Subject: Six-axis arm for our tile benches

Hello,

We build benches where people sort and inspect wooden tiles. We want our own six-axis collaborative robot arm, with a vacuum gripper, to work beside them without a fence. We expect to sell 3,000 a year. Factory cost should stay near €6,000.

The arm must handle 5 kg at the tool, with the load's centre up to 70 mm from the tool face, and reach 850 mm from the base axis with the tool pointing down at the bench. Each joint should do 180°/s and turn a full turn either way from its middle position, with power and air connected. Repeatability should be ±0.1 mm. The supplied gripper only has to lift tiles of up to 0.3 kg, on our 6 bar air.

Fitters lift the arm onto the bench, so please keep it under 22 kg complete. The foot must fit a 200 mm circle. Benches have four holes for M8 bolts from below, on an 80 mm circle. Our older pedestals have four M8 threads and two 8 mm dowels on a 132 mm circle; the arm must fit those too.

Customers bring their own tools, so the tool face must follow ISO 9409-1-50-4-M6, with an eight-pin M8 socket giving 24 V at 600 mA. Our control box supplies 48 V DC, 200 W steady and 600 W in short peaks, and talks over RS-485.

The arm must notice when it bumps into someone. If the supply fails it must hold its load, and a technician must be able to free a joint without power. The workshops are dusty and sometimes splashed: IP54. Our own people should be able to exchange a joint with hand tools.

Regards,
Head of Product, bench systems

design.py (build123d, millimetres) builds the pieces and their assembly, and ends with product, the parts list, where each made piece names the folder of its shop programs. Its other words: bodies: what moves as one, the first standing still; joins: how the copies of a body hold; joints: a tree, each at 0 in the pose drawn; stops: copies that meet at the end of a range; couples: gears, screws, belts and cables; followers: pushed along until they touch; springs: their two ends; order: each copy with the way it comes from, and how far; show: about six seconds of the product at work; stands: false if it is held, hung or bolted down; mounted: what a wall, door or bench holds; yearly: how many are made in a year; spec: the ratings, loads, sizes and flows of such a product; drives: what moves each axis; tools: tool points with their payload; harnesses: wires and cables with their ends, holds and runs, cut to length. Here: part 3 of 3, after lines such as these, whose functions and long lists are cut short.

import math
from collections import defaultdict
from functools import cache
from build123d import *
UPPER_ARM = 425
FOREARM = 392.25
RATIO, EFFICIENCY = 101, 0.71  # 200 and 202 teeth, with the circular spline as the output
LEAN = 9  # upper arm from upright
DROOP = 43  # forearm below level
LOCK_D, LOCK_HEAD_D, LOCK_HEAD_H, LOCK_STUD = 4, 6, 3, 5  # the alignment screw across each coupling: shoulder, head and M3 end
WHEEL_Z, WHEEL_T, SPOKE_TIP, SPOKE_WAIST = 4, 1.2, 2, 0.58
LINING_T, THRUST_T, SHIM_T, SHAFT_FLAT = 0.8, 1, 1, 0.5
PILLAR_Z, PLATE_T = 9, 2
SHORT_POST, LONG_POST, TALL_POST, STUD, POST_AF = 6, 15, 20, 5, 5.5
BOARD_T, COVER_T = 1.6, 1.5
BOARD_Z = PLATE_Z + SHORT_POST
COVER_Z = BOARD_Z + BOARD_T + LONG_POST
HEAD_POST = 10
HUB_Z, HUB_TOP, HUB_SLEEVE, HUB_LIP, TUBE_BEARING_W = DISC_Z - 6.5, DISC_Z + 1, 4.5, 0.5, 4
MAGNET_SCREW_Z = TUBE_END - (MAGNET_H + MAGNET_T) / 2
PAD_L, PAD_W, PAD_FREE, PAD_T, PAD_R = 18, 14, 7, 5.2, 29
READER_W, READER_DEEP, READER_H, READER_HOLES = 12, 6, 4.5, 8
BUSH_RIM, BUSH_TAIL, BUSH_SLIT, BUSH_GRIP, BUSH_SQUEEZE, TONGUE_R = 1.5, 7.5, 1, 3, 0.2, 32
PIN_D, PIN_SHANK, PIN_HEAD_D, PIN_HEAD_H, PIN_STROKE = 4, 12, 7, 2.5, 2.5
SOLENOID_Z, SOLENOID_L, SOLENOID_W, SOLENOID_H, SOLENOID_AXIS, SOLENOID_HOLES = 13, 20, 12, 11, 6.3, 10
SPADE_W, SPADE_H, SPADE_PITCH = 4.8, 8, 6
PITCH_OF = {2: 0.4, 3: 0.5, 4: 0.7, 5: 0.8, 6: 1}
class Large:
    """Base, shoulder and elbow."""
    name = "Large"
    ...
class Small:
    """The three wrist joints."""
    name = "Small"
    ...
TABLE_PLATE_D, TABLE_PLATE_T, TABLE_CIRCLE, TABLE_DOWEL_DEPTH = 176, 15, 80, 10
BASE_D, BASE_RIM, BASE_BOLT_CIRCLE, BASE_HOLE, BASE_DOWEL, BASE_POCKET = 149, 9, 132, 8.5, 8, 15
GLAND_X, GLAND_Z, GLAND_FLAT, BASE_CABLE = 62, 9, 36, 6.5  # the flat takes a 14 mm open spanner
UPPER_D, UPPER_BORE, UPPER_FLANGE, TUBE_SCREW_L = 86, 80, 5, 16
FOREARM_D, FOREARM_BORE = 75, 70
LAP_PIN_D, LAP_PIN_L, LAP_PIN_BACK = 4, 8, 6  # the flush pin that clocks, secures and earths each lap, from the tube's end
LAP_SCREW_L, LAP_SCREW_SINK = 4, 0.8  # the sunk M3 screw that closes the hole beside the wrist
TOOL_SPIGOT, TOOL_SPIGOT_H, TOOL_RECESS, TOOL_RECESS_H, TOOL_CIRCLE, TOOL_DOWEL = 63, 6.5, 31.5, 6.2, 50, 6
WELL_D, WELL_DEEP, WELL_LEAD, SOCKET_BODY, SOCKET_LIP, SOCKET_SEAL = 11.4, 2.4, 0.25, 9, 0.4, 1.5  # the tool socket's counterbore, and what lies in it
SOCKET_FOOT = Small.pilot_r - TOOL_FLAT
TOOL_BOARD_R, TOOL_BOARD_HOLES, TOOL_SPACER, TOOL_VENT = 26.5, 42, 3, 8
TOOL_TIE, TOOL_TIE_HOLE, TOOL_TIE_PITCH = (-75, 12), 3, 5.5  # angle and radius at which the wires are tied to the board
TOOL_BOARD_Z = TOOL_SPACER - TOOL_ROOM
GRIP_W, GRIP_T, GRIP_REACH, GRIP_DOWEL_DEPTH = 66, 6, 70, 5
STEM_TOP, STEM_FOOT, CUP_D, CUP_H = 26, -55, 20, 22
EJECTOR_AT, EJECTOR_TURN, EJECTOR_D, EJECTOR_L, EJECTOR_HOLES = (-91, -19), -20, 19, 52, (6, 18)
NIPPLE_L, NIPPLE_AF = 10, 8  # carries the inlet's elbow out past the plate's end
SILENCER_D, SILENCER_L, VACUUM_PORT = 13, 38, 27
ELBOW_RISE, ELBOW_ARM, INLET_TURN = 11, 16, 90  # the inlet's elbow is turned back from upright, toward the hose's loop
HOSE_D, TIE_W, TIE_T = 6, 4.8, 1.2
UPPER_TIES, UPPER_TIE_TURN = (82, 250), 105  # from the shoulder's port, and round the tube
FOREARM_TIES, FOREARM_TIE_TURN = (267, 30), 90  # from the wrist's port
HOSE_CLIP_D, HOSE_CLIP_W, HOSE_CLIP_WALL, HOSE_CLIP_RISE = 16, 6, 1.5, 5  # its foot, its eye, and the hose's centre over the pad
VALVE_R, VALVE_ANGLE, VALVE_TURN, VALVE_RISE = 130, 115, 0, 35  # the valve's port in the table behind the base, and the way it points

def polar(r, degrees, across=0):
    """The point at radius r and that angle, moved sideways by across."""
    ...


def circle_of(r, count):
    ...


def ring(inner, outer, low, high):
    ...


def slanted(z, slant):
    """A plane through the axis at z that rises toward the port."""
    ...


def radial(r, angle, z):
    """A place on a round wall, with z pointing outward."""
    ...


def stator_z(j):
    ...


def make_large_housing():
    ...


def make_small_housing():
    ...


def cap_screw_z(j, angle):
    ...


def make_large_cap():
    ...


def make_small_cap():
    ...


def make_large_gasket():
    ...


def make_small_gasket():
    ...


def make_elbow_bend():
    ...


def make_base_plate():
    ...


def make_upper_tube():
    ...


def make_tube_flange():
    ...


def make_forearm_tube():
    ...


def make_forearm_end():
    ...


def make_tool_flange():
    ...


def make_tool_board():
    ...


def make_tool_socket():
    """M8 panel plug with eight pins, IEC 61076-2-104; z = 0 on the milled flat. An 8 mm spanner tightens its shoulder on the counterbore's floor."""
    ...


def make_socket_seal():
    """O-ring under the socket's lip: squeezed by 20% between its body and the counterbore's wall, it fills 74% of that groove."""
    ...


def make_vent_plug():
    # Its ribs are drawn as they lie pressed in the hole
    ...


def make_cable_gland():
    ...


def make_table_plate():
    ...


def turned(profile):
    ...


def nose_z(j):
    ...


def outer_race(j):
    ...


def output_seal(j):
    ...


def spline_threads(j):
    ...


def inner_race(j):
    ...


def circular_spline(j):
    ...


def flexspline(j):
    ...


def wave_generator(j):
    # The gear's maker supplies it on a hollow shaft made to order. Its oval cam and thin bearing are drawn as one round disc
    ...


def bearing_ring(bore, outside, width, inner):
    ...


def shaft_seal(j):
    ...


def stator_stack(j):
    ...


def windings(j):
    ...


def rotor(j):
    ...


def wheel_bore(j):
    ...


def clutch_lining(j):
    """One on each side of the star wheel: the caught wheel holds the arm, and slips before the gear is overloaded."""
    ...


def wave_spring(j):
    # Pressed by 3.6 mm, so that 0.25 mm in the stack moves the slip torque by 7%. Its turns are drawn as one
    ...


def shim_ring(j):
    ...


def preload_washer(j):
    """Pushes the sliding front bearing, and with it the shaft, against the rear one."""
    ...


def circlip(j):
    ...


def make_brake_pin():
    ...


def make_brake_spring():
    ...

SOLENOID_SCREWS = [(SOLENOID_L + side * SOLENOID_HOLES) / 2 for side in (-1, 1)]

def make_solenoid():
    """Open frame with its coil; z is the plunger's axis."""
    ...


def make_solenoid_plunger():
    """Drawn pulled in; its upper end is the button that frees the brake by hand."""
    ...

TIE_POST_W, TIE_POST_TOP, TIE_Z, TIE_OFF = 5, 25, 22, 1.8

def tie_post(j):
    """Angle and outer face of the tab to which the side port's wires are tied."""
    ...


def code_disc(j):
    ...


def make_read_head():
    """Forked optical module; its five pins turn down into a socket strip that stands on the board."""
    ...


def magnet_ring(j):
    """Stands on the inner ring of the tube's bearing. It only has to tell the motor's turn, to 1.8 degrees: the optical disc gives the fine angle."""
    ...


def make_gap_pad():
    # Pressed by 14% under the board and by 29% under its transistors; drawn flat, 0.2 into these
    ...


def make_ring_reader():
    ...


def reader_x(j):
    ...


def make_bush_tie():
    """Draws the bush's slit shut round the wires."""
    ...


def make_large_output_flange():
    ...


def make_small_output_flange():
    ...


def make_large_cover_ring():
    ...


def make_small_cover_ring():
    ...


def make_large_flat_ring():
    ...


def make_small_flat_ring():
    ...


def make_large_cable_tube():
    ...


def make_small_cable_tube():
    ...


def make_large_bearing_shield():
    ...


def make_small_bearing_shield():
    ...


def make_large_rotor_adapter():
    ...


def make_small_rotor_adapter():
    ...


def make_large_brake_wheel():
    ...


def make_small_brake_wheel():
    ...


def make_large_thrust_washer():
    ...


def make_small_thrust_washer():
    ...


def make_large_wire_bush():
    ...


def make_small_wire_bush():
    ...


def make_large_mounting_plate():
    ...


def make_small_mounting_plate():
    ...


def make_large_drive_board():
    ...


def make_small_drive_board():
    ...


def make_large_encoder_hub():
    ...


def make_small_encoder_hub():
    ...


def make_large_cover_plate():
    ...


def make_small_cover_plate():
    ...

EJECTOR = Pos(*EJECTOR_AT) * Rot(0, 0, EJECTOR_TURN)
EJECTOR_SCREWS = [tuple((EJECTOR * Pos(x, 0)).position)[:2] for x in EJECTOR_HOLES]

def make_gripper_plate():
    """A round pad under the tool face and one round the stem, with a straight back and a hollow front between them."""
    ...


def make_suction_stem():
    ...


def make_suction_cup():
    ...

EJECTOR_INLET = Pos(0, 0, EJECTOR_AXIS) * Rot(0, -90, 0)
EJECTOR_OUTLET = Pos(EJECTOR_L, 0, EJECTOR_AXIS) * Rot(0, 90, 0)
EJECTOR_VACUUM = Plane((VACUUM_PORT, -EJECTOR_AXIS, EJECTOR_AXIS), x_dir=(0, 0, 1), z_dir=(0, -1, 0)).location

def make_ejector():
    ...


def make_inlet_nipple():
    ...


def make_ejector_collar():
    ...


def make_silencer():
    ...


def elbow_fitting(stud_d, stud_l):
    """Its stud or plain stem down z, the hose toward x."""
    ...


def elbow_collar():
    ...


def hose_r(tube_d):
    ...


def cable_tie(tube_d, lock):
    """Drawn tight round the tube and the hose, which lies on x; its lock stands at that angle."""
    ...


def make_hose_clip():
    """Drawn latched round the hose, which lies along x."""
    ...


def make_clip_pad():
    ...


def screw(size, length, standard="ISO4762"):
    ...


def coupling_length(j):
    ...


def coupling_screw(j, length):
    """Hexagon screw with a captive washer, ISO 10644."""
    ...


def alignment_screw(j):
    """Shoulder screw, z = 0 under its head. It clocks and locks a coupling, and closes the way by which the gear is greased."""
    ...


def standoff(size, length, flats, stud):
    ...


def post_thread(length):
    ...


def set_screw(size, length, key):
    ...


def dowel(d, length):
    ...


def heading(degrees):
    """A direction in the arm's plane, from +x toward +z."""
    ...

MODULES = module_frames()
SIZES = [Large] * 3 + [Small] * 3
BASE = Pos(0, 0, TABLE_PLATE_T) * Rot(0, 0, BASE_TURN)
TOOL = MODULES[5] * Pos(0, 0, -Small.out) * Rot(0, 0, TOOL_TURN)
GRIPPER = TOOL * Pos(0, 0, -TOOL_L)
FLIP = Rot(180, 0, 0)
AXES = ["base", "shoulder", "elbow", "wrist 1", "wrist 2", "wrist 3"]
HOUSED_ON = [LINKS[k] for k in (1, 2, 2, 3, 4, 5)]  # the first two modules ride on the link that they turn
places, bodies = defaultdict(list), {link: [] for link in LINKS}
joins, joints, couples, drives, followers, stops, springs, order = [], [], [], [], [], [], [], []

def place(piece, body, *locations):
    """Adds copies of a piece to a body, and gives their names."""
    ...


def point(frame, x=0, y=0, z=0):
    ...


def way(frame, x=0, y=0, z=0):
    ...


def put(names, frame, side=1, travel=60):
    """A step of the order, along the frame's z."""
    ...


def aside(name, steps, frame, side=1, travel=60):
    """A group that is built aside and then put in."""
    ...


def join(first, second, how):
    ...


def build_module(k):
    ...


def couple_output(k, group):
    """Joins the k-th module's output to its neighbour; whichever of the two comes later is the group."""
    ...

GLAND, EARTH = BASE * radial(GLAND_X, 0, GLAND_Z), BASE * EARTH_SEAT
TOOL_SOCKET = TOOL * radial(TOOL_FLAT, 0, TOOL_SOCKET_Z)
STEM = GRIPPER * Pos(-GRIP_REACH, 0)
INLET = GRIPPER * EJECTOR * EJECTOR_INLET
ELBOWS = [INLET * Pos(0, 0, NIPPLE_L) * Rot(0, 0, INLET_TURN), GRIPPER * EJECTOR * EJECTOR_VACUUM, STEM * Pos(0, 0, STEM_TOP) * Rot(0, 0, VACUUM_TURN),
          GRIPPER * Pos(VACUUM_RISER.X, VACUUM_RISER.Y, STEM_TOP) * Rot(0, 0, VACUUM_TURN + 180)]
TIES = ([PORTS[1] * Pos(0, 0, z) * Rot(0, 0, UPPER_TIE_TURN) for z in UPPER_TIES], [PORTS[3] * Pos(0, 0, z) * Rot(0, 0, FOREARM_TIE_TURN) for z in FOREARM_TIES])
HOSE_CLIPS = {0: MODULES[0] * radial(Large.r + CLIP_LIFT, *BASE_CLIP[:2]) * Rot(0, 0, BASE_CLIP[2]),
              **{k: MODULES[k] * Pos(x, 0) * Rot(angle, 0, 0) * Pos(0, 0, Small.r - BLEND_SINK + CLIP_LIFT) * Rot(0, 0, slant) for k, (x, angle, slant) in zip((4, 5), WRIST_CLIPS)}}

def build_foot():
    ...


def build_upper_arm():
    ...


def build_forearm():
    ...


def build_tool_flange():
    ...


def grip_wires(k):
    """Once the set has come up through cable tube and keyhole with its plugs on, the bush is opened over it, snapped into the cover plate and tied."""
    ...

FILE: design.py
def close_caps():
    for axis, j, at, body in zip(AXES, SIZES, MODULES, HOUSED_ON):
        screws = place("Cap screw", body, *[at * Pos(*polar(j.post_r, a), cap_screw_z(j, a)) for a in j.posts])
        lid, seal = place(f"{j.name} cap", body, at), place(f"{j.name} gasket", body, at * slanted(j.rim, j.rim_slant).location)
        join(seal, lid, "glue")
        order.extend([*aside(f"{axis} cap", [{"put": lid}, put(seal, at, -1)], at), put(screws, at, 1, 20)])


def build_gripper():
    plate, pin = place("Gripper plate", "tool", GRIPPER), place("Tool dowel", "tool", GRIPPER * Pos(TOOL_CIRCLE / 2, 0, -GRIP_DOWEL_DEPTH))
    outlet = GRIPPER * EJECTOR * EJECTOR_OUTLET
    ejector, silencer = place("Ejector", "tool", GRIPPER * EJECTOR), place("Silencer", "tool", outlet)
    elbows = [place(f"{kind} elbow", "tool", at) + place(f"{kind} collar", "tool", at * radial(ELBOW_ARM, 0, ELBOW_RISE)) for kind, at in zip(["Push-in"] * 3 + ["Plug-in"], ELBOWS)]
    join(pin, plate, "press")  # m6 in H7, drawn at its nominal size
    for pair in ((elbows[3], elbows[1]), (silencer, ejector)):
        join(*pair, "press")  # a push-in port's toothed collet grips the stem
    steps = [{"put": plate}, put(pin, GRIPPER), put(place("Suction stem", "tool", STEM), GRIPPER, -1), put(place("Suction cup", "tool", STEM * Pos(0, 0, STEM_FOOT)), GRIPPER, -1),
             put(ejector + place("Ejector collar", "tool", outlet), GRIPPER),
             put(place("Ejector screw", "tool", *[GRIPPER * Pos(x, y, -GRIP_T) * FLIP for x, y in EJECTOR_SCREWS]), GRIPPER, -1), put(silencer, outlet),
             put(place("Inlet nipple", "tool", INLET), INLET, 1, 20), *[put(names, at, 1, 20) for names, at in zip(elbows, ELBOWS)]]
    order.extend([*aside("gripper", steps, GRIPPER, -1), put(place("Tool screw", "tool", *[GRIPPER * Pos(x, y, -GRIP_T) * FLIP for x, y in circle_of(TOOL_CIRCLE / 2, 4)]), GRIPPER, -1)])
    for piece, body, tube, frames in (("Upper tie", "upper arm", "Upper tube-1", TIES[0][:1]), ("Elbow tie", "upper arm", "Upper tube-1", TIES[0][1:]),
                                      ("Forearm tie", "forearm", "Forearm tube-1", TIES[1])):
        ties = place(piece, body, *frames)
        joins.extend([name, tube, "tie"] for name in ties)
        order.append({"put": ties, "in_place": "tied"})
    for k, at in HOSE_CLIPS.items():
        clip, pad = place("Hose clip", HOUSED_ON[k], at), place("Clip pad", HOUSED_ON[k], at)
        join(clip, pad, "glue")
        join(pad, [f"{SIZES[k].name} housing-{k % 3 + 1}"], "glue")
        order.append(put(clip + pad, at, 1, 20))


build_foot()
for k in (0, 1):
    build_module(k)
    couple_output(k, f"@{AXES[k]} module")
build_upper_arm()
build_forearm()
for k in (4, 5):
    build_module(k)
    couple_output(k - 1, f"@{AXES[k]} module")
build_tool_flange()
for k in range(6):
    grip_wires(k)
close_caps()
build_gripper()

# ---------------------------------------------------------------- wiring
# Rails: 48 V from the control box, 4.2 A as a rule and 12.5 A at the peak, by the base cable and then from board to board;
#   a 5 A fuse at each wrist board's inlet guards the thinner wires behind it, and one of 1 A the tool board; every board has a suppressor.
#   The box limits that current, cuts it off if it lasts, and takes up the braking energy; the stop button on the pendant slows the arm and opens the rail,
#   and without it the six pins spring into their star wheels. Each 24 V solenoid hangs on the 48 V rail behind a 0.5 A fuse: it takes 12 W
#   for the 0.1 s in which it pulls in, and is then pulsed down to a third of the voltage, 1.3 W.
#   Each drive board makes 12 V, 0.4 A (gate drivers), from that 5 V, 0.15 A (read head) and 3.3 V, 0.1 A (processor, bus, ring reader).
# The tool board makes 24 V, 0.6 A for the tool socket and from that 3.3 V for itself
# Earth: the base cable's earth core and screen end on the base plate; masked coupling faces, the gears' bearings and the tubes' pins lead it on.
# In each joint: the motor hangs on its board's bridge by three leads (J3), the solenoid on the brake output by two (J4), the ring
#   reader by four (J5), and the read head stands in its socket strip (J6). The RS-485 pair passes every board (J1, J2).
# In the short sets the four wires pass the joint loose, so that each twists by itself; everywhere else the bus is twisted.

BOARDS = [f"{j.name} drive board-{k % 3 + 1}" for k, j in enumerate(SIZES)]
PAIRS = ("power", "bus")
CHAIN_AMPS = (4.2, 3.4, 2.2, 1.3, 1, 0.7, 0.4)  # into each board, from the base to the tool
CHAIN_GAUGES = ("0.5 mm2", "0.5 mm2", "AWG18", "0.5 mm2", "AWG24", "AWG24", "AWG24")  # thin where they twist; in PTFE they bear 8.5 and 5 A without end
# Free lengths; of a wire set: its power and bus branch, its trunk, and the two branches at its far end;
# of the base cable: outside, in the gland, the earth core, the trunk and its two branches
FREE = {"Large motor": 73, "Large brake": 25, "Large reader": 29, "Small motor": 60, "Small brake": 13, "Small reader": 20, "tool socket": 18.5,
        "base cable": (160, 24, 65, 184, 56, 66), "shoulder wires": (34, 26, 158, 56, 66), "elbow wires": (34, 26, 372, 34, 26),
        "wrist 1 wires": (56, 66, 535, 33, 27), "wrist 2 wires": (36, 44, 134, 33, 27), "wrist 3 wires": (36, 44, 134, 33, 27), "tool wires": (36, 44, 116, 36, 50)}
# The hose's loop at each axis: its free length, enough for a whole turn either way, and the points that it is led by
LOOPS = {
    "base": (590, [20, 135, 35], [70, 215, 35], [0, 265, 15], [-70, 205, 20], [-60, 105, 50]),
    "shoulder": (579, [-60, -40, 150], [0, -10, 210], [90, 10, 200], [125, -50, 150], [65, -115, 175]),
    "elbow": (434, [15, -120, 495], [35, -100, 560], [10, -55, 610], [-50, -20, 605], [-100, -10, 555]),
    "wrist 1": (404, [-375, -5, 295], [-390, 25, 235], [-350, 25, 185], [-300, -10, 175], [-295, -75, 195]),
    "wrist 2": (354, [-405, -60, 215], [-425, 0, 230], [-410, 35, 270], [-380, 10, 305], [-390, -50, 295]),
    "wrist 3": (384, [-475, -45, 215], [-520, -10, 180], [-575, -15, 155], [-595, -75, 155], [-565, -125, 175]),
}
harnesses = []


def over(k, plug, z, share=1):
    """A point over a plug of the k-th board, or that share of the way out to it."""
    angle, r = SIZES[k].plugs[plug]
    return point(MODULES[k], *polar(share * r, angle), z)


def chain_end(k, side, pair):
    j, at = SIZES[k], MODULES[k]
    more = {"keyed": "by place: each set is held so close to its sockets that it reaches no others"}
    if pair == "bus" or j is Small:
        return {"board": BOARDS[k], "ref": {"axis bus": "J1", "port bus": "J2", "axis power": "J7", "port power": "J8"}[f"{side} {pair}"], **more}
    # The large joints' two spades are told apart by red and black alone.
    return {"on": BOARDS[k], "by": "spade 4.8", "at": over(k, f"{side} power", BOARD_Z + BOARD_T + 1), "out": way(at, z=1),
            "row": way(at, *polar(1, j.plugs[f"{side} power"][0] + 90)), "pitch": SPADE_PITCH}


def axis_side(k):
    """Plugs, the bush that grips the set, the branches' ways over the cover plate, and the way down the cable tube."""
    j, at, top = SIZES[k], MODULES[k], COVER_Z + SIZES[k].bush_h
    return ({pair: chain_end(k, "axis", pair) for pair in PAIRS},
            {"by": f"{j.name} wire bush-{k % 3 + 1}", "at": point(at, z=top - BUSH_GRIP / 2), "along": way(at, z=1), "after": f"Bush tie-{k + 1}"},
            {pair: [over(k, f"axis {pair}", top + 2, 0.5)] for pair in PAIRS}, [point(at, z=z) for z in (0, nose_z(j))])


def port_side(k):
    """The same for the set that is tied to the mounting plate's post, and goes down outside its guard and out through the side port."""
    j, at = SIZES[k], MODULES[k]
    angle, face = tie_post(j)
    x, y = polar(face + TIE_OFF, angle, -1.5)
    plugs = {pair: polar(*j.plugs[f"port {pair}"][::-1]) for pair in PAIRS}
    return ({pair: chain_end(k, "port", pair) for pair in PAIRS}, {"tie": f"{j.name} mounting plate-{k % 3 + 1}", "at": point(at, x, y, TIE_Z), "along": way(at, z=1)},
            {pair: [point(at, (x + px) / 2, (y + py) / 2, z)] for (pair, (px, py)), z in zip(plugs.items(), (40, 34))}, [point(at, j.board_r - 0.5, 0.4 * y, PILLAR_Z)])


def tool_side():
    """The same for the set that is tied to the tool board."""
    angle, r = TOOL_TIE
    return ({"power": {"board": "Tool board-1", "ref": "J2"}, "bus": {"board": "Tool board-1", "ref": "J1"}},
            {"tie": "Tool board-1", "at": point(TOOL, *polar(r, angle), TOOL_BOARD_Z + BOARD_T + TIE_OFF), "along": way(TOOL, *polar(1, angle))},
            {"power": [point(TOOL, -4, -17, -12), point(TOOL, -3, -4, -12.5)], "bus": [point(TOOL, 11, -15, -12), point(TOOL, 5, 4, -12.5)]}, [])

def add_harness(name, size, after, ends, way_points, wires):
    first, last = ends
    harnesses.append({"name": name, "after": after, "ends": ends, "runs": [[first, FREE[size], *way_points, last]],
                      "wires": [[net, f"{first}.{pin}", f"{last}.{pin}", kind, amps] for pin, (net, kind, amps) in enumerate(wires, 1)]})


def chain_wires(into):
    """Net, pair, pin, size, colour and current of the four wires that pass from joint to joint."""
    gauge = CHAIN_GAUGES[into]
    return [("+48V" if into < 3 else "+48V>+48V_IN", "power", 1, gauge, "red", CHAIN_AMPS[into]), ("GND", "power", 2, gauge, "black", CHAIN_AMPS[into]),
            ("BUS_A", "bus", 1, "AWG26", "white", 0.05), ("BUS_B", "bus", 2, "AWG26", "black", 0.05)]


def branch_out(harness, name, side, lengths):
    ends, breakout, ways, _ = side
    harness["holds"][name] = breakout
    for pair, length in zip(PAIRS, lengths):
        harness["ends"][f"{name} {pair}"] = ends[pair]
        harness["runs"].append({"via": [name, length, *ways[pair], f"{name} {pair}"], **({"cover": "twisted"} if pair == "bus" else {})})


def motor_amps(j):
    """In each motor lead, at the joint's rated torque."""
    return round(j.rated / (RATIO * EFFICIENCY * j.nm_per_amp), 1)


def wire_module(k):
    j, at, axis = SIZES[k], MODULES[k], AXES[k]

    def leads(name, unit, frame, pitch, ref, way_points, wires):
        ends = {name: {"on": unit, "by": "lead", "at": point(frame), "out": way(frame, x=1), "row": way(frame, y=1), "pitch": pitch},
                "board": {"board": BOARDS[k], "ref": ref, "after": f"@{axis} cover"}}
        add_harness(f"{axis} {name}", f"{j.name} {name}", unit if name == "motor" else f"@{axis} cover", ends, way_points, wires)

    coil, rise = at * Rot(0, 0, j.lead_angle), j.board_r - (2.5 if j is Large else 1.8)
    gauge, arch = ("AWG18", 41) if j is Large else ("AWG24", 33)
    between = polar((rise + j.plugs["motor"][1]) / 2, (j.lead_angle + j.plugs["motor"][0]) / 2)
    leads("motor", f"{j.name} windings-{k % 3 + 1}", coil * Pos(j.stator_d / 2 - j.stator_rim, 0, stator_z(j) + j.stack + 0.68 * j.coil), j.lead_pitch, "J3",
          [point(coil, rise, 0, WHEEL_Z), point(coil, rise, 0, arch - 8), point(at, *between, arch)],
          [(f"MOTOR_{phase}", f"{gauge} {colour} silicone", motor_amps(j)) for phase, colour in zip("UVW", ("blue", "green", "yellow"))])
    leads("brake", f"Solenoid-{k + 1}", at * Rot(0, 0, j.pin_angle) * Pos(j.pin_r, -4.3, SOLENOID_Z + 16.5) * Rot(0, 0, -90), 1, "J4", [],
          [("+48V_COIL", "AWG28 red", 0.25), ("COIL", "AWG28 black", 0.25)])
    leads("reader", f"Ring reader-{k + 1}", at * Rot(0, 0, j.reader_angle) * Pos(reader_x(j) + READER_DEEP / 2, 0, COVER_Z - 3), 0.8, "J5", [],
          [(net, f"AWG30 {colour}", 0.03) for net, colour in (("+3V3", "red"), ("GND", "black"), ("RING_CLOCK", "grey"), ("RING_DATA", "white"))])


def wire_set(into, first, second):
    """The set of power and bus wires from one board to the next: thin-walled and finely stranded, as it twists between its two holds."""
    name = f"{(AXES + ['tool'])[into]} wires"
    trunk = {"via": ["in", FREE[name][2], *first[3], *second[3][::-1], "out"]}
    harness = {"name": name, "after": f"@{AXES[into]} module" if into < 6 else "Board screw-1", "ends": {}, "holds": {}, "runs": [trunk],
               "wires": [[net, f"in {pair}.{pin}", f"out {pair}.{pin}", f"{gauge} {colour} PTFE flex", amps] for net, pair, pin, gauge, colour, amps in chain_wires(into)]}
    branch_out(harness, "in", first, FREE[name][:2])
    branch_out(harness, "out", second, FREE[name][3:])
    if name in ("elbow wires", "wrist 1 wires"):  # they run the length of an arm tube
        trunk["cover"] = "twisted"
    if name == "tool wires":  # tied to the tool board on the bench, and fed up the cable tube as the flange goes on
        for pair in PAIRS:
            harness["ends"][f"in {pair}"]["after"] = "@tool flange"
    harnesses.append(harness)


def wire_base():
    """The cable from the control box. Gland and earth screw are tightened before the base is bolted down; four cores then go up through the first joint."""
    (plugs, bush, *ways), (outside, jacket, earth, inside, *branches) = axis_side(0), FREE["base cable"]
    cores, later = list(enumerate(chain_wires(0), 1)), {"after": "@base module"}
    core = {"power": "AWG18", "bus": "AWG24"}  # for its 6 m; the thin wires are butt-crimped on under a boot at the jacket's end
    harness = {
        "name": "base cable", "after": "Cable gland-1",
        "ends": {"box": {"by": "open", "at": point(BASE, 220, 0, BASE_CABLE / 2 - TABLE_PLATE_T), "out": way(BASE, x=-1)},
                 "jacket": {"by": "strip", "on": "Base plate-1", "at": point(BASE, Large.pilot_r, 0, GLAND_Z), "along": way(BASE, x=-1)},
                 "earth": {"by": "ring M4", "on": "Base plate-1", "at": point(EARTH), "out": way(EARTH, x=-1), "row": way(EARTH, z=1)}},  # the screen's drain wire is crimped in with its core
        "holds": {"gland": {"by": "Cable gland-1", "at": point(GLAND, z=8), "along": way(GLAND, z=-1)}},
        "runs": [["box", outside, "gland", jacket, "jacket"], ["jacket", earth, "earth"], ["jacket", inside, point(BASE, 12, 0, 3), *ways[1][::-1], "out"]],
        "cables": [{"kind": "5-core black screened cable", "d": BASE_CABLE, "from": "box", "to": "jacket",
                    "cores": [*[[net, str(n), str(n), f"{colour} {core[pair]}", amps] for n, (net, pair, _, _, colour, amps) in cores], ["PE", "5", "5", "green-yellow AWG18", 0]]}],
        "wires": [*[[net, f"jacket.{n}", f"out {pair}.{pin}", f"{gauge} {colour} PTFE flex", amps] for n, (net, pair, pin, gauge, colour, amps) in cores],
                  ["PE", "jacket.5", "earth.1", "AWG18 green-yellow PTFE flex"]]}
    branch_out(harness, "out", ({pair: {**plug, **later} for pair, plug in plugs.items()}, bush, *ways), branches)
    harnesses.append(harness)


def wire_tool():
    socket = {"on": "Tool socket-1", "by": "lead", "at": point(TOOL_SOCKET, z=SOCKET_FOOT), "out": way(TOOL_SOCKET, z=-1), "row": way(TOOL, y=1), "pitch": 0.8}
    pins = zip("AIN2 AIN3 DIN1 DIN0 +24V OUT1 OUT0 GND".split(), "white brown green yellow grey pink blue red".split(), [0.01] * 4 + [0.6] * 4)
    add_harness("tool socket", "tool socket", "Board screw-1", {"socket": socket, "board": {"board": "Tool board-1", "ref": "J3", "fitted_in_place": True}}, [],
                [(net, f"AWG28 {colour}", amps) for net, colour, amps in pins])


def lay_hoses():
    """The air comes along the outside of the arm. The hose is held on every link, so that each loop crosses one axis and winds round that joint alone."""
    fitting = lambda k: {"on": f"Push-in collar-{k + 1}" if k < 3 else "Plug-in collar-1", "by": "fitting", "at": point(ELBOWS[k], ELBOW_ARM, 0, ELBOW_RISE), "out": way(ELBOWS[k], x=1)}
    hose = lambda first, last: [{"kind": "black PU hose 6x4", "d": HOSE_D, "from": first, "to": last}]
    ties = {f"{piece} {n}".lower(): {"by": f"{piece}-{n}", "at": point(frame, hose_r(d)), "along": way(frame, z=side)}
            for piece, d, side, frames in (("Upper tie", UPPER_D, 1, TIES[0]), ("Forearm tie", FOREARM_D, -1, TIES[1])) for n, frame in enumerate(frames, 1)}
    ties["upper tie 2"]["by"] = "Elbow tie-1"
    clips = {f"{AXES[k]} clip": {"by": f"Hose clip-{n}", "at": point(frame, z=HOSE_CLIP_RISE), "along": way(frame, x=1)} for n, (k, frame) in enumerate(HOSE_CLIPS.items(), 1)}
    supply = Pos(*polar(VALVE_R, VALVE_ANGLE), HOSE_D / 2) * Rot(0, 0, VALVE_TURN) * Rot(0, -VALVE_RISE, 0)
    run = ["valve", *LOOPS["base"], "base clip", *LOOPS["shoulder"], "upper tie 1", UPPER_TIES[1] - UPPER_TIES[0], "upper tie 2", *LOOPS["elbow"],
           "forearm tie 1", FOREARM_TIES[0] - FOREARM_TIES[1], "forearm tie 2", *LOOPS["wrist 1"], "wrist 2 clip", *LOOPS["wrist 2"], "wrist 3 clip", *LOOPS["wrist 3"], "ejector"]
    harnesses.append({"name": "air", "ends": {"valve": {"by": "open", "at": point(supply), "out": way(supply, x=1)}, "ejector": fitting(0)},
                      "holds": {**ties, **clips}, "cables": hose("valve", "ejector"), "runs": [run]})
    harnesses.append({"name": "vacuum", "ends": {"ejector": fitting(3), "stem": fitting(2)}, "cables": hose("ejector", "stem"), "runs": [["ejector", round(math.dist(fitting(3)["at"], fitting(2)["at"]), 1), "stem"]]})


for k in range(6):
    wire_module(k)
wire_base()
wire_set(1, port_side(0), axis_side(1))
wire_set(2, port_side(1), port_side(2))
for k in (3, 4, 5):
    wire_set(k, axis_side(k - 1), port_side(k))
wire_set(6, axis_side(5), tool_side())
wire_tool()
lay_hoses()

# ---------------------------------------------------------------- list of pieces

GREY, BLUE, BRIGHT = "#747677 paint", "#9cc6e2 plastic", "aluminium"


def thread(size, mouth, floor, male=False, pitch=None):
    return {"male": male, "d": size, "pitch": pitch or PITCH_OF[size], "from": list(mouth), "to": list(floor)}


def stud(size, length, pitch=None):
    return thread(size, (0, 0, 0), (0, 0, -length), True, pitch)


def unit(name, material, finish, grams, *threads, **more):
    return {"bought": name, "material": material, "finish": finish, "grams": grams, **({"threads": list(threads)} if threads else {}), **more}


def bought_post(size, length, stud_l, grams):
    return unit(f"hexagon standoff M{size} x {length}, male and female", "brass", "nickel", grams, stud(size, stud_l), thread(size, (0, 0, length), (0, 0, length - post_thread(length))))


def washer_screw(j, length, grams):
    return unit(f"hexagon screw with captive washer ISO 10644 M{j.screw} x {length}", "stainless steel", "stainless steel", grams, stud(j.screw, length - j.washer_t))


def module_pieces(j):
    pick = lambda large, small: large if j is Large else small
    gear = f"strain wave reducer, hat-type hollow-shaft unit {pick(25, 14)} with crossed roller bearing, 100 to 1, {pick(157, 28)} N m repeated peak"
    motor = f"frameless torque motor {j.stator_d} x {j.stack}, bore {j.rotor_bore}, {j.motor_nm} N m, wound for {j.nm_per_amp} N m/A and 3030 rpm on 48 V"
    bearing = {"bought": pick("BEARING 6805", "BEARING 6803")}  # with seals, so that the gear's grease stays in
    tube_bearing = f"sealed thin-section ball bearing {pick(6702, 6700)}-2RS, {j.tube_d} x {j.tube_bearing_d} x {TUBE_BEARING_W}"
    table = {
        "housing": {"material": "aluminium A380", "finish": GREY},
        "cap": {"material": "PC-ABS V0", "finish": BLUE},
        "gasket": {"material": "foam", "finish": "black rubber"},
        "cover ring": {"material": "PTFE", "finish": "#dfe3e8 plastic", "flexible": True},
        "flat ring": {"material": "rubber NBR", "finish": "black rubber"},
        "output flange": pick({"material": "steel C45", "finish": "nickel"}, {"material": "aluminium 6061-T6", "finish": BRIGHT}),
        "cable tube": {"material": "aluminium 6061-T6", "finish": BRIGHT},
        "bearing shield": {"material": "aluminium 6061-T6", "finish": BRIGHT},
        "rotor adapter": {"material": "free-cutting steel 11SMnPb30", "finish": "blackened steel"},
        "brake wheel": {"material": "stainless spring steel 301", "finish": "steel"},
        "thrust washer": {"material": "stainless steel 420", "finish": "steel"},
        "wire bush": {"material": "rubber NBR", "finish": "black rubber"},
        "mounting plate": {"material": "aluminium 5052-H32", "finish": BRIGHT},
        "drive board": {"material": "FR4", "finish": "green"},
        "encoder hub": {"material": "aluminium 6061-T6", "finish": BRIGHT},
        "cover plate": {"material": "aluminium 5052-H32", "finish": BRIGHT},
        "flexspline": unit(gear, "alloy steel", "bright steel", pick(120, 40)),
        "outer race": unit(gear, "bearing steel", "grey steel", pick(520, 165)),
        "output seal": unit(gear, "rubber NBR", "black rubber", pick(4, 2)),
        "inner race": unit(gear, "bearing steel", "grey steel", pick(410, 105), *[thread(j.screw, *ends) for ends in spline_threads(j)]),
        "circular spline": unit(gear, "ductile iron", "grey steel", pick(175, 40)),
        "wave generator": unit(gear, "alloy steel", "bright steel", pick(375, 96)),
        "stator": unit(motor, "laminated silicon steel", "steel", pick(379, 40)),  # the large one with the copper in its slots
        "windings": unit(motor, "copper, potted", "copper", pick(72, 43)),
        "rotor": unit(motor, "steel ring with neodymium magnets", "nickel", pick(232, 33)),
        "bearing inner ring": bearing,
        "bearing outer ring": bearing,
        "shaft seal": unit(f"shaft seal {j.shaft_d} x {j.seal_d} x {j.seal_w}, NBR", "rubber NBR", "black rubber", pick(2.3, 1.3)),
        "clutch lining": unit(f"dry friction washer {wheel_bore(j)} x {j.lining_d} x {LINING_T}, friction 0.35 to 0.45 on steel", "resin-bonded friction lining", "#4a4038 plastic", pick(0.45, 0.3)),
        "wave spring": unit(f"crest-to-crest wave spring for a {j.tail_d} mm shaft, free height {j.wave_free}, {j.wave_newtons} N at {j.wave_h}",
                            "spring steel", "steel", pick(1.6, 0.7), flexible=True),
        "shim ring": unit(f"shim washer DIN 988 {j.tail_d} x {j.wave_d} x {SHIM_T}", "steel", "steel", pick(2.4, 1.3)),
        "preload washer": unit(f"wave washer for a {j.bearing_d} mm bearing seat, free height 1.8", "spring steel", "steel", pick(0.5, 0.35), flexible=True),
        "tube bearing inner ring": unit(tube_bearing, "bearing steel", "steel", pick(1.2, 0.7)),
        "tube bearing outer ring": unit(tube_bearing, "bearing steel", "steel", pick(2.2, 1.2)),
        "circlip": unit(f"external circlip DIN 471 {j.tail_d} x {j.clip_t}", "spring steel", "blackened steel", pick(1.3, 0.7), flexible=True),
        "code disc": unit(f"optical code disc {2 * j.disc_r}, chrome on glass, {pick(2000, 1000)} lines with index", "glass", "glass", pick(4.5, 1)),
        "magnet ring": unit(f"absolute magnetic encoder ring {2 * j.magnet_r:g}, on a hub of bore {j.tube_d}", "steel with ferrite rim", "dark grey steel", pick(10.5, 5.7),
                            thread(2, (j.tube_d / 2 + 3, 0, MAGNET_SCREW_Z), (j.tube_d / 2, 0, MAGNET_SCREW_Z))),
        "gear screw": {"bought": f"ISO4762 M{j.screw}x{j.gear_screw_l}"},
        "flange screw": {"bought": f"ISO4762 M{j.screw}x{j.spline_screw_l}"},
        "alignment screw": unit(f"shoulder screw {LOCK_D} x {j.lock_l}, M3, 12.9", "alloy steel", "nickel", pick(2.3, 1.9), thread(3, (0, 0, -j.lock_l), (0, 0, -j.lock_l - LOCK_STUD), True)),
        "coupling screw": washer_screw(j, coupling_length(j), pick(2.3, 1))}
    return {f"{j.name} {name}": dict(entry) for name, entry in table.items()}


SOLENOID_NAME = f"push solenoid actuator 24 V, 3 W, frame 20 x 12 x 11, {PIN_STROKE} mm stroke; starts with 0.8 N when hot on a 48 V, 12 W pulse"
EJECTOR_NAME = "vacuum ejector, 0.7 nozzle, 6 bar, M5 ports"
HOSE_CLIP_NAME = "latching clip for 6 mm hose, on a self-adhesive acrylic foam pad"
ELBOW_NAME, PLUG_IN_NAME = "push-in elbow fitting for 6 mm hose, M5 stud", "push-in elbow fitting for 6 mm hose, 6 mm stem"
STAINLESS = {"finish": "stainless steel"}
pieces = {
    **module_pieces(Large), **module_pieces(Small),
    **{name: {"material": "aluminium 6061-T6", "finish": BRIGHT}
       for name in ("Table plate", "Base plate", "Upper tube", "Tube flange", "Forearm tube", "Forearm end", "Tool flange", "Gripper plate")},
    "Elbow bend": {"material": "aluminium A380", "finish": GREY},
    "Tool board": {"material": "FR4", "finish": "green"},
    "Brake pin": {"material": "bolt steel 23MnB4", "finish": "blackened steel"},
    "Brake spring": {"material": "stainless steel 304", "finish": "stainless steel"},
    "Solenoid": unit(SOLENOID_NAME, "zinc steel and copper", "zinc steel", 10.2, *[thread(2, (-SOLENOID_AXIS, 0, z), (2.6 - SOLENOID_AXIS, 0, z)) for z in SOLENOID_SCREWS]),
    "Solenoid plunger": unit(SOLENOID_NAME, "nickel-plated steel", "steel", 1.5),
    "Read head": unit("optical encoder module, three channels, 5 V", "plastic", "#4a3f38 plastic", 5),
    "Ring reader": unit("absolute magnetic encoder reader, 18 bit, 3.3 V", "plastic", "black plastic", 1.5, *[thread(2, (0, y, 0), (0, y, -READER_H)) for y in (READER_HOLES / 2, -READER_HOLES / 2)]),
    "Short standoff": bought_post(3, SHORT_POST, STUD, 1.4),
    "Long standoff": bought_post(3, LONG_POST, STUD, 3.2),
    "Tall standoff": bought_post(3, TALL_POST, STUD, 4.3),
    "Head standoff": unit(f"hexagon standoff M2 x {HEAD_POST}, threaded through", "brass", "nickel", 0.9, thread(2, (0, 0, HEAD_POST), (0, 0, 0))),
    "Gap pad": unit(f"soft self-adhesive thermal gap pad {PAD_L} x {PAD_W} x {PAD_FREE}, 3 W/m K", "silicone", "grey rubber", 4, flexible=True),
    "Board spacer": unit("spacer sleeve 3.2 x 6 x 3", "PA6", "white plastic", 0.1),
    "Cable gland": unit("brass cable gland M12 x 1.5 for 3 to 6.5 mm", "brass", "nickel", 12, stud(12, 7, 1.5)),
    "Tool socket": unit("M8 panel connector, 8 pins, 30 V 1.5 A, with leads", "brass", "nickel", 4, thread(8, (0, 0, -WELL_DEEP), (0, 0, SOCKET_FOOT), True, 1)),
    "Socket seal": unit(f"O-ring {SOCKET_BODY} x {SOCKET_SEAL}, NBR", "rubber NBR", "black rubber", 0.1),
    "Vent plug": unit("ribbed push-in sealing plug for an 8 mm hole", "HDPE", "white plastic", 0.4),
    "Suction stem": unit("suction cup stem M10 x 1, M5 ports", "brass", "nickel", 48, thread(10, (0, 0, STEM_TOP), (0, 0, -GRIP_T), True, 1),
                         thread(5, (0, 0, STEM_TOP), (0, 0, STEM_TOP - 6)), thread(5, (0, 0, STEM_FOOT), (0, 0, STEM_FOOT + 6))),
    "Suction cup": unit("bellows vacuum cup 20, 2.5 folds, M5", "silicone", "#ddd6d6 plastic", 5, thread(5, (0, 0, 0), (0, 0, 4.5), True)),
    "Ejector": unit(EJECTOR_NAME, "acetal (POM)", "white plastic", 22, *[thread(5, point(port), point(port, z=-5.5)) for port in (EJECTOR_INLET, EJECTOR_VACUUM)],
                    *[thread(3, (x, 0, 0), (x, 0, 7)) for x in EJECTOR_HOLES]),
    "Inlet nipple": unit(f"hexagon extension nipple M5 x {NIPPLE_L}, male and female, with sealing ring", "brass", "nickel", 4, stud(5, 4), thread(5, (0, 0, NIPPLE_L), (0, 0, NIPPLE_L - 5.5))),
    "Ejector collar": unit(EJECTOR_NAME, "acetal (POM)", "#2a86d0 plastic", 1),
    "Silencer": unit("porous silencer with a 6 mm push-in stem", "HDPE", "white plastic", 4),
    "Push-in elbow": unit(ELBOW_NAME, "PBT and brass", "black plastic", 5, stud(5, 4)),
    "Plug-in elbow": unit(PLUG_IN_NAME, "PBT", "black plastic", 2.5),
    "Plug-in collar": unit(PLUG_IN_NAME, "acetal (POM)", "#2a86d0 plastic", 0.3),
    "Push-in collar": unit(ELBOW_NAME, "acetal (POM)", "#2a86d0 plastic", 0.3),
    **{name: unit("cable tie 4.8 x 370", "PA6", "white plastic", 2, flexible=True) for name in ("Upper tie", "Elbow tie")},
    "Bush tie": unit("cable tie 2.5 x 100, heat-stabilised", "PA6", "black plastic", 0.15, flexible=True),
    "Forearm tie": unit("cable tie 4.8 x 300", "PA6", "white plastic", 1.7, flexible=True),
    "Hose clip": unit(HOSE_CLIP_NAME, "PA6", "white plastic", 0.6),
    "Clip pad": unit(HOSE_CLIP_NAME, "foam", "grey plastic", 0.2),
    "Base bolt": {"bought": "ISO4762 M8x20", "finish": "brass"},  # yellow zinc
    "Base dowel": {"bought": "ISO2338 8x16"},
    "Tool dowel": {"bought": "ISO2338 6x10"},
    "Tool screw": {"bought": "ISO7380 M6x12", **STAINLESS},
    "Tube screw": washer_screw(Large, TUBE_SCREW_L, 2.7),
    "Cap screw": unit("button head sealing screw M3 x 5, with an O-ring let into its head", "stainless steel", "stainless steel", 0.5, stud(3, 5)),
    "Earth screw": {"bought": "ISO4762 M4x8"},
    "Lap pin": {"bought": "ISO2338 4x8"},
    "Lap screw": {"bought": f"ISO4026 M3x{LAP_SCREW_L}"},
    "Ejector screw": {"bought": "ISO4762 M3x12", **STAINLESS},
    "Board screw": {"bought": "ISO7380 M3x10"},
    "Head screw": {"bought": "ISO4762 M2x16"},
    "Solenoid screw": {"bought": "ISO4762 M2x4"},
    "Reader screw": {"bought": "ISO4762 M2x6"},
    "Standoff screw": {"bought": "ISO4762 M2x5"},
    "Set screw": {"bought": "ISO4026 M2x3"}}
for name, entry in pieces.items():
    if "bought" not in entry:
        entry["folder"] = name.lower().replace(" ", "_")


def copies(name, shape):
    return [where * shape for where in places[name]]


def reach_to(swing, out, rise):
    """Joint angles that swing the arm and move the level gripper outward and up by so many millimetres."""
    x, _, z = heading(90 + LEAN) * UPPER_ARM + heading(180 + DROOP) * FOREARM + Vector(-out, 0, rise)
    span = math.hypot(x, z)
    corner = lambda a, b: math.degrees(math.acos((span ** 2 + a ** 2 - b ** 2) / (2 * span * a)))
    line = math.degrees(math.atan2(z, x)) % 360
    upper, fore = line - corner(UPPER_ARM, FOREARM) - 90 - LEAN, line + corner(FOREARM, UPPER_ARM) - 180 - DROOP
    return {"base": swing, "shoulder": round(upper, 1), "elbow": round(fore - upper, 1), "wrist 1": round(fore, 1)}


if __name__ == "__main__":
    assembly = Compound(children=[
        *copies("Large housing", make_large_housing()),  # Large housing
        *copies("Large cap", make_large_cap()),  # Large cap
        *copies("Large gasket", make_large_gasket()),  # Large gasket
        *copies("Large cover ring", make_large_cover_ring()),  # Large cover ring
        *copies("Large flat ring", make_large_flat_ring()),  # Large flat ring
        *copies("Large output flange", make_large_output_flange()),  # Large output flange
        *copies("Large cable tube", make_large_cable_tube()),  # Large cable tube
        *copies("Large bearing shield", make_large_bearing_shield()),  # Large bearing shield
        *copies("Large rotor adapter", make_large_rotor_adapter()),  # Large rotor adapter
        *copies("Large brake wheel", make_large_brake_wheel()),  # Large brake wheel
        *copies("Large mounting plate", make_large_mounting_plate()),  # Large mounting plate
        *copies("Large drive board", make_large_drive_board()),  # Large drive board
        *copies("Large encoder hub", make_large_encoder_hub()),  # Large encoder hub
        *copies("Large cover plate", make_large_cover_plate()),  # Large cover plate
        *copies("Large thrust washer", make_large_thrust_washer()),  # Large thrust washer
        *copies("Large wire bush", make_large_wire_bush()),  # Large wire bush
        *copies("Large flexspline", flexspline(Large)),  # Large flexspline
        *copies("Large outer race", outer_race(Large)),  # Large outer race
        *copies("Large output seal", output_seal(Large)),  # Large output seal
        *copies("Large inner race", inner_race(Large)),  # Large inner race
        *copies("Large circular spline", circular_spline(Large)),  # Large circular spline
        *copies("Large wave generator", wave_generator(Large)),  # Large wave generator
        *copies("Large windings", windings(Large)),  # Large windings
        *copies("Large rotor", rotor(Large)),  # Large rotor
        *copies("Large shaft seal", shaft_seal(Large)),  # Large shaft seal
        *copies("Large clutch lining", clutch_lining(Large)),  # Large clutch lining
        *copies("Large wave spring", wave_spring(Large)),  # Large wave spring
        *copies("Large shim ring", shim_ring(Large)),  # Large shim ring
        *copies("Large preload washer", preload_washer(Large)),  # Large preload washer
        *copies("Large tube bearing inner ring", bearing_ring(Large.tube_d, Large.tube_bearing_d, TUBE_BEARING_W, inner=True)),  # Large tube bearing inner ring
        *copies("Large tube bearing outer ring", bearing_ring(Large.tube_d, Large.tube_bearing_d, TUBE_BEARING_W, inner=False)),  # Large tube bearing outer ring
        *copies("Large circlip", circlip(Large)),  # Large circlip
        *copies("Large code disc", code_disc(Large)),  # Large code disc
        *copies("Large magnet ring", magnet_ring(Large)),  # Large magnet ring
        *copies("Large coupling screw", coupling_screw(Large, coupling_length(Large))),  # Large coupling screw
        *copies("Large alignment screw", alignment_screw(Large)),  # Large alignment screw
        *copies("Large stator", stator_stack(Large)),  # Large stator
        *copies("Large bearing inner ring", bearing_ring(Large.shaft_d, Large.bearing_d, Large.bearing_w, inner=True)),  # Large bearing inner ring
        *copies("Large bearing outer ring", bearing_ring(Large.shaft_d, Large.bearing_d, Large.bearing_w, inner=False)),  # Large bearing outer ring
        *copies("Large gear screw", screw(Large.screw, Large.gear_screw_l)),  # Large gear screw
        *copies("Large flange screw", screw(Large.screw, Large.spline_screw_l)),  # Large flange screw
        *copies("Small housing", make_small_housing()),  # Small housing
        *copies("Small cap", make_small_cap()),  # Small cap
        *copies("Small gasket", make_small_gasket()),  # Small gasket
        *copies("Small cover ring", make_small_cover_ring()),  # Small cover ring
        *copies("Small flat ring", make_small_flat_ring()),  # Small flat ring
        *copies("Small output flange", make_small_output_flange()),  # Small output flange
        *copies("Small cable tube", make_small_cable_tube()),  # Small cable tube
        *copies("Small bearing shield", make_small_bearing_shield()),  # Small bearing shield
        *copies("Small rotor adapter", make_small_rotor_adapter()),  # Small rotor adapter
        *copies("Small brake wheel", make_small_brake_wheel()),  # Small brake wheel
        *copies("Small mounting plate", make_small_mounting_plate()),  # Small mounting plate
        *copies("Small drive board", make_small_drive_board()),  # Small drive board
        *copies("Small encoder hub", make_small_encoder_hub()),  # Small encoder hub
        *copies("Small cover plate", make_small_cover_plate()),  # Small cover plate
        *copies("Small thrust washer", make_small_thrust_washer()),  # Small thrust washer
        *copies("Small wire bush", make_small_wire_bush()),  # Small wire bush
        *copies("Small flexspline", flexspline(Small)),  # Small flexspline
        *copies("Small outer race", outer_race(Small)),  # Small outer race
        *copies("Small output seal", output_seal(Small)),  # Small output seal
        *copies("Small inner race", inner_race(Small)),  # Small inner race
        *copies("Small circular spline", circular_spline(Small)),  # Small circular spline
        *copies("Small wave generator", wave_generator(Small)),  # Small wave generator
        *copies("Small windings", windings(Small)),  # Small windings
        *copies("Small rotor", rotor(Small)),  # Small rotor
        *copies("Small shaft seal", shaft_seal(Small)),  # Small shaft seal
        *copies("Small clutch lining", clutch_lining(Small)),  # Small clutch lining
        *copies("Small wave spring", wave_spring(Small)),  # Small wave spring
        *copies("Small shim ring", shim_ring(Small)),  # Small shim ring
        *copies("Small preload washer", preload_washer(Small)),  # Small preload washer
        *copies("Small tube bearing inner ring", bearing_ring(Small.tube_d, Small.tube_bearing_d, TUBE_BEARING_W, inner=True)),  # Small tube bearing inner ring
        *copies("Small tube bearing outer ring", bearing_ring(Small.tube_d, Small.tube_bearing_d, TUBE_BEARING_W, inner=False)),  # Small tube bearing outer ring
        *copies("Small circlip", circlip(Small)),  # Small circlip
        *copies("Small code disc", code_disc(Small)),  # Small code disc
        *copies("Small magnet ring", magnet_ring(Small)),  # Small magnet ring
        *copies("Small coupling screw", coupling_screw(Small, coupling_length(Small))),  # Small coupling screw
        *copies("Small alignment screw", alignment_screw(Small)),  # Small alignment screw
        *copies("Small stator", stator_stack(Small)),  # Small stator
        *copies("Small bearing inner ring", bearing_ring(Small.shaft_d, Small.bearing_d, Small.bearing_w, inner=True)),  # Small bearing inner ring
        *copies("Small bearing outer ring", bearing_ring(Small.shaft_d, Small.bearing_d, Small.bearing_w, inner=False)),  # Small bearing outer ring
        *copies("Small gear screw", screw(Small.screw, Small.gear_screw_l)),  # Small gear screw
        *copies("Small flange screw", screw(Small.screw, Small.spline_screw_l)),  # Small flange screw
        *copies("Table plate", make_table_plate()),  # Table plate
        *copies("Base plate", make_base_plate()),  # Base plate
        *copies("Upper tube", make_upper_tube()),  # Upper tube
        *copies("Tube flange", make_tube_flange()),  # Tube flange
        *copies("Elbow bend", make_elbow_bend()),  # Elbow bend
        *copies("Forearm tube", make_forearm_tube()),  # Forearm tube

        *copies("Forearm end", make_forearm_end()),  # Forearm end
        *copies("Tool flange", make_tool_flange()),  # Tool flange
        *copies("Tool board", make_tool_board()),  # Tool board
        *copies("Gripper plate", make_gripper_plate()),  # Gripper plate
        *copies("Brake pin", make_brake_pin()),  # Brake pin
        *copies("Brake spring", make_brake_spring()),  # Brake spring
        *copies("Solenoid", make_solenoid()),  # Solenoid
        *copies("Solenoid plunger", make_solenoid_plunger()),  # Solenoid plunger
        *copies("Read head", make_read_head()),  # Read head
        *copies("Ring reader", make_ring_reader()),  # Ring reader
        *copies("Cable gland", make_cable_gland()),  # Cable gland
        *copies("Tool socket", make_tool_socket()),  # Tool socket
        *copies("Socket seal", make_socket_seal()),  # Socket seal
        *copies("Vent plug", make_vent_plug()),  # Vent plug
        *copies("Suction stem", make_suction_stem()),  # Suction stem
        *copies("Suction cup", make_suction_cup()),  # Suction cup
        *copies("Ejector", make_ejector()),  # Ejector
        *copies("Inlet nipple", make_inlet_nipple()),  # Inlet nipple
        *copies("Ejector collar", make_ejector_collar()),  # Ejector collar
        *copies("Silencer", make_silencer()),  # Silencer
        *copies("Gap pad", make_gap_pad()),  # Gap pad
        *copies("Push-in collar", elbow_collar()),  # Push-in collar
        *copies("Plug-in collar", elbow_collar()),  # Plug-in collar
        *copies("Set screw", set_screw(2, 3, 0.9)),  # Set screw
        *copies("Lap screw", set_screw(3, LAP_SCREW_L, 1.5)),  # Lap screw
        *copies("Standoff screw", screw(2, 5)),  # Standoff screw
        *copies("Lap pin", dowel(LAP_PIN_D, LAP_PIN_L)),  # Lap pin
        *copies("Push-in elbow", elbow_fitting(5, 4)),  # Push-in elbow
        *copies("Plug-in elbow", elbow_fitting(HOSE_D, 10)),  # Plug-in elbow
        *copies("Short standoff", standoff(3, SHORT_POST, POST_AF, STUD)),  # Short standoff
        *copies("Long standoff", standoff(3, LONG_POST, POST_AF, STUD)),  # Long standoff
        *copies("Tall standoff", standoff(3, TALL_POST, POST_AF, STUD)),  # Tall standoff
        *copies("Head standoff", standoff(2, HEAD_POST, 4, 0)),  # Head standoff
        *copies("Board spacer", turned(ring(1.6, 3, 0, TOOL_SPACER))),  # Board spacer
        *copies("Upper tie", cable_tie(UPPER_D, -100)),  # Upper tie
        *copies("Elbow tie", cable_tie(UPPER_D, -185)),  # Elbow tie
        *copies("Bush tie", make_bush_tie()),  # Bush tie
        *copies("Forearm tie", cable_tie(FOREARM_D, 0)),  # Forearm tie
        *copies("Hose clip", make_hose_clip()),  # Hose clip
        *copies("Clip pad", make_clip_pad()),  # Clip pad
        *copies("Base bolt", screw(8, 20)),  # Base bolt
        *copies("Base dowel", dowel(BASE_DOWEL, 16)),  # Base dowel
        *copies("Tool dowel", dowel(TOOL_DOWEL, 10)),  # Tool dowel
        *copies("Tool screw", screw(6, 12, "ISO7380")),  # Tool screw
        *copies("Tube screw", coupling_screw(Large, TUBE_SCREW_L)),  # Tube screw
        *copies("Cap screw", screw(3, 5, "ISO7380")),  # Cap screw
        *copies("Earth screw", screw(4, 8)),  # Earth screw
        *copies("Ejector screw", screw(3, 12)),  # Ejector screw
        *copies("Board screw", screw(3, 10, "ISO7380")),  # Board screw
        *copies("Head screw", screw(2, 16)),  # Head screw
        *copies("Solenoid screw", screw(2, 4)),  # Solenoid screw
        *copies("Reader screw", screw(2, 6)),  # Reader screw
    ])

product = {
    "name": "Six-axis collaborative robot arm, 5 kg, with vacuum gripper",
    "yearly": 3000,
    "pieces": pieces,
    "bodies": bodies,
    "joins": joins,
    "joints": joints,
    "couples": couples,
    "drives": drives,
    "followers": followers,
    "stops": stops,
    "springs": springs,
    "tools": [{"on": "Tool flange-1", "at": point(GRIPPER), "payload_kg": 5}],
    "harnesses": harnesses,
    "order": order,
    "show": [{"move": reach_to(0, 0, -88), "seconds": 0.8},
             {"move": {**reach_to(40, 100, 170), "wrist 1": -10, "wrist 2": 60, "wrist 3": -45}, "seconds": 1.4},
             {"move": {**reach_to(90, 60, 20), "wrist 2": 0, "wrist 3": -90}, "seconds": 1.4},
             {"move": reach_to(90, 60, -88), "seconds": 0.8},
             {"move": reach_to(90, 60, 20), "seconds": 0.6},
             {"move": {**reach_to(0, 0, 0), "wrist 3": 0}, "seconds": 2.2}],
    "spec": {"grams": 19600, "volts": 48, "watts": 200, "ip": 54,
             "flows": [{"of": "air", "bar": 6, "in": point(ELBOWS[0], 3, 0, ELBOW_RISE), "out": point(GRIPPER * EJECTOR * EJECTOR_OUTLET, z=SILENCER_L), "bore": 2}],
             "mates": [["Tool flange-1", "PCD 50"], ["Base plate-1", "PCD 132"]]},
    "stands": False,
    "mounted": ["Table plate-1"],
}
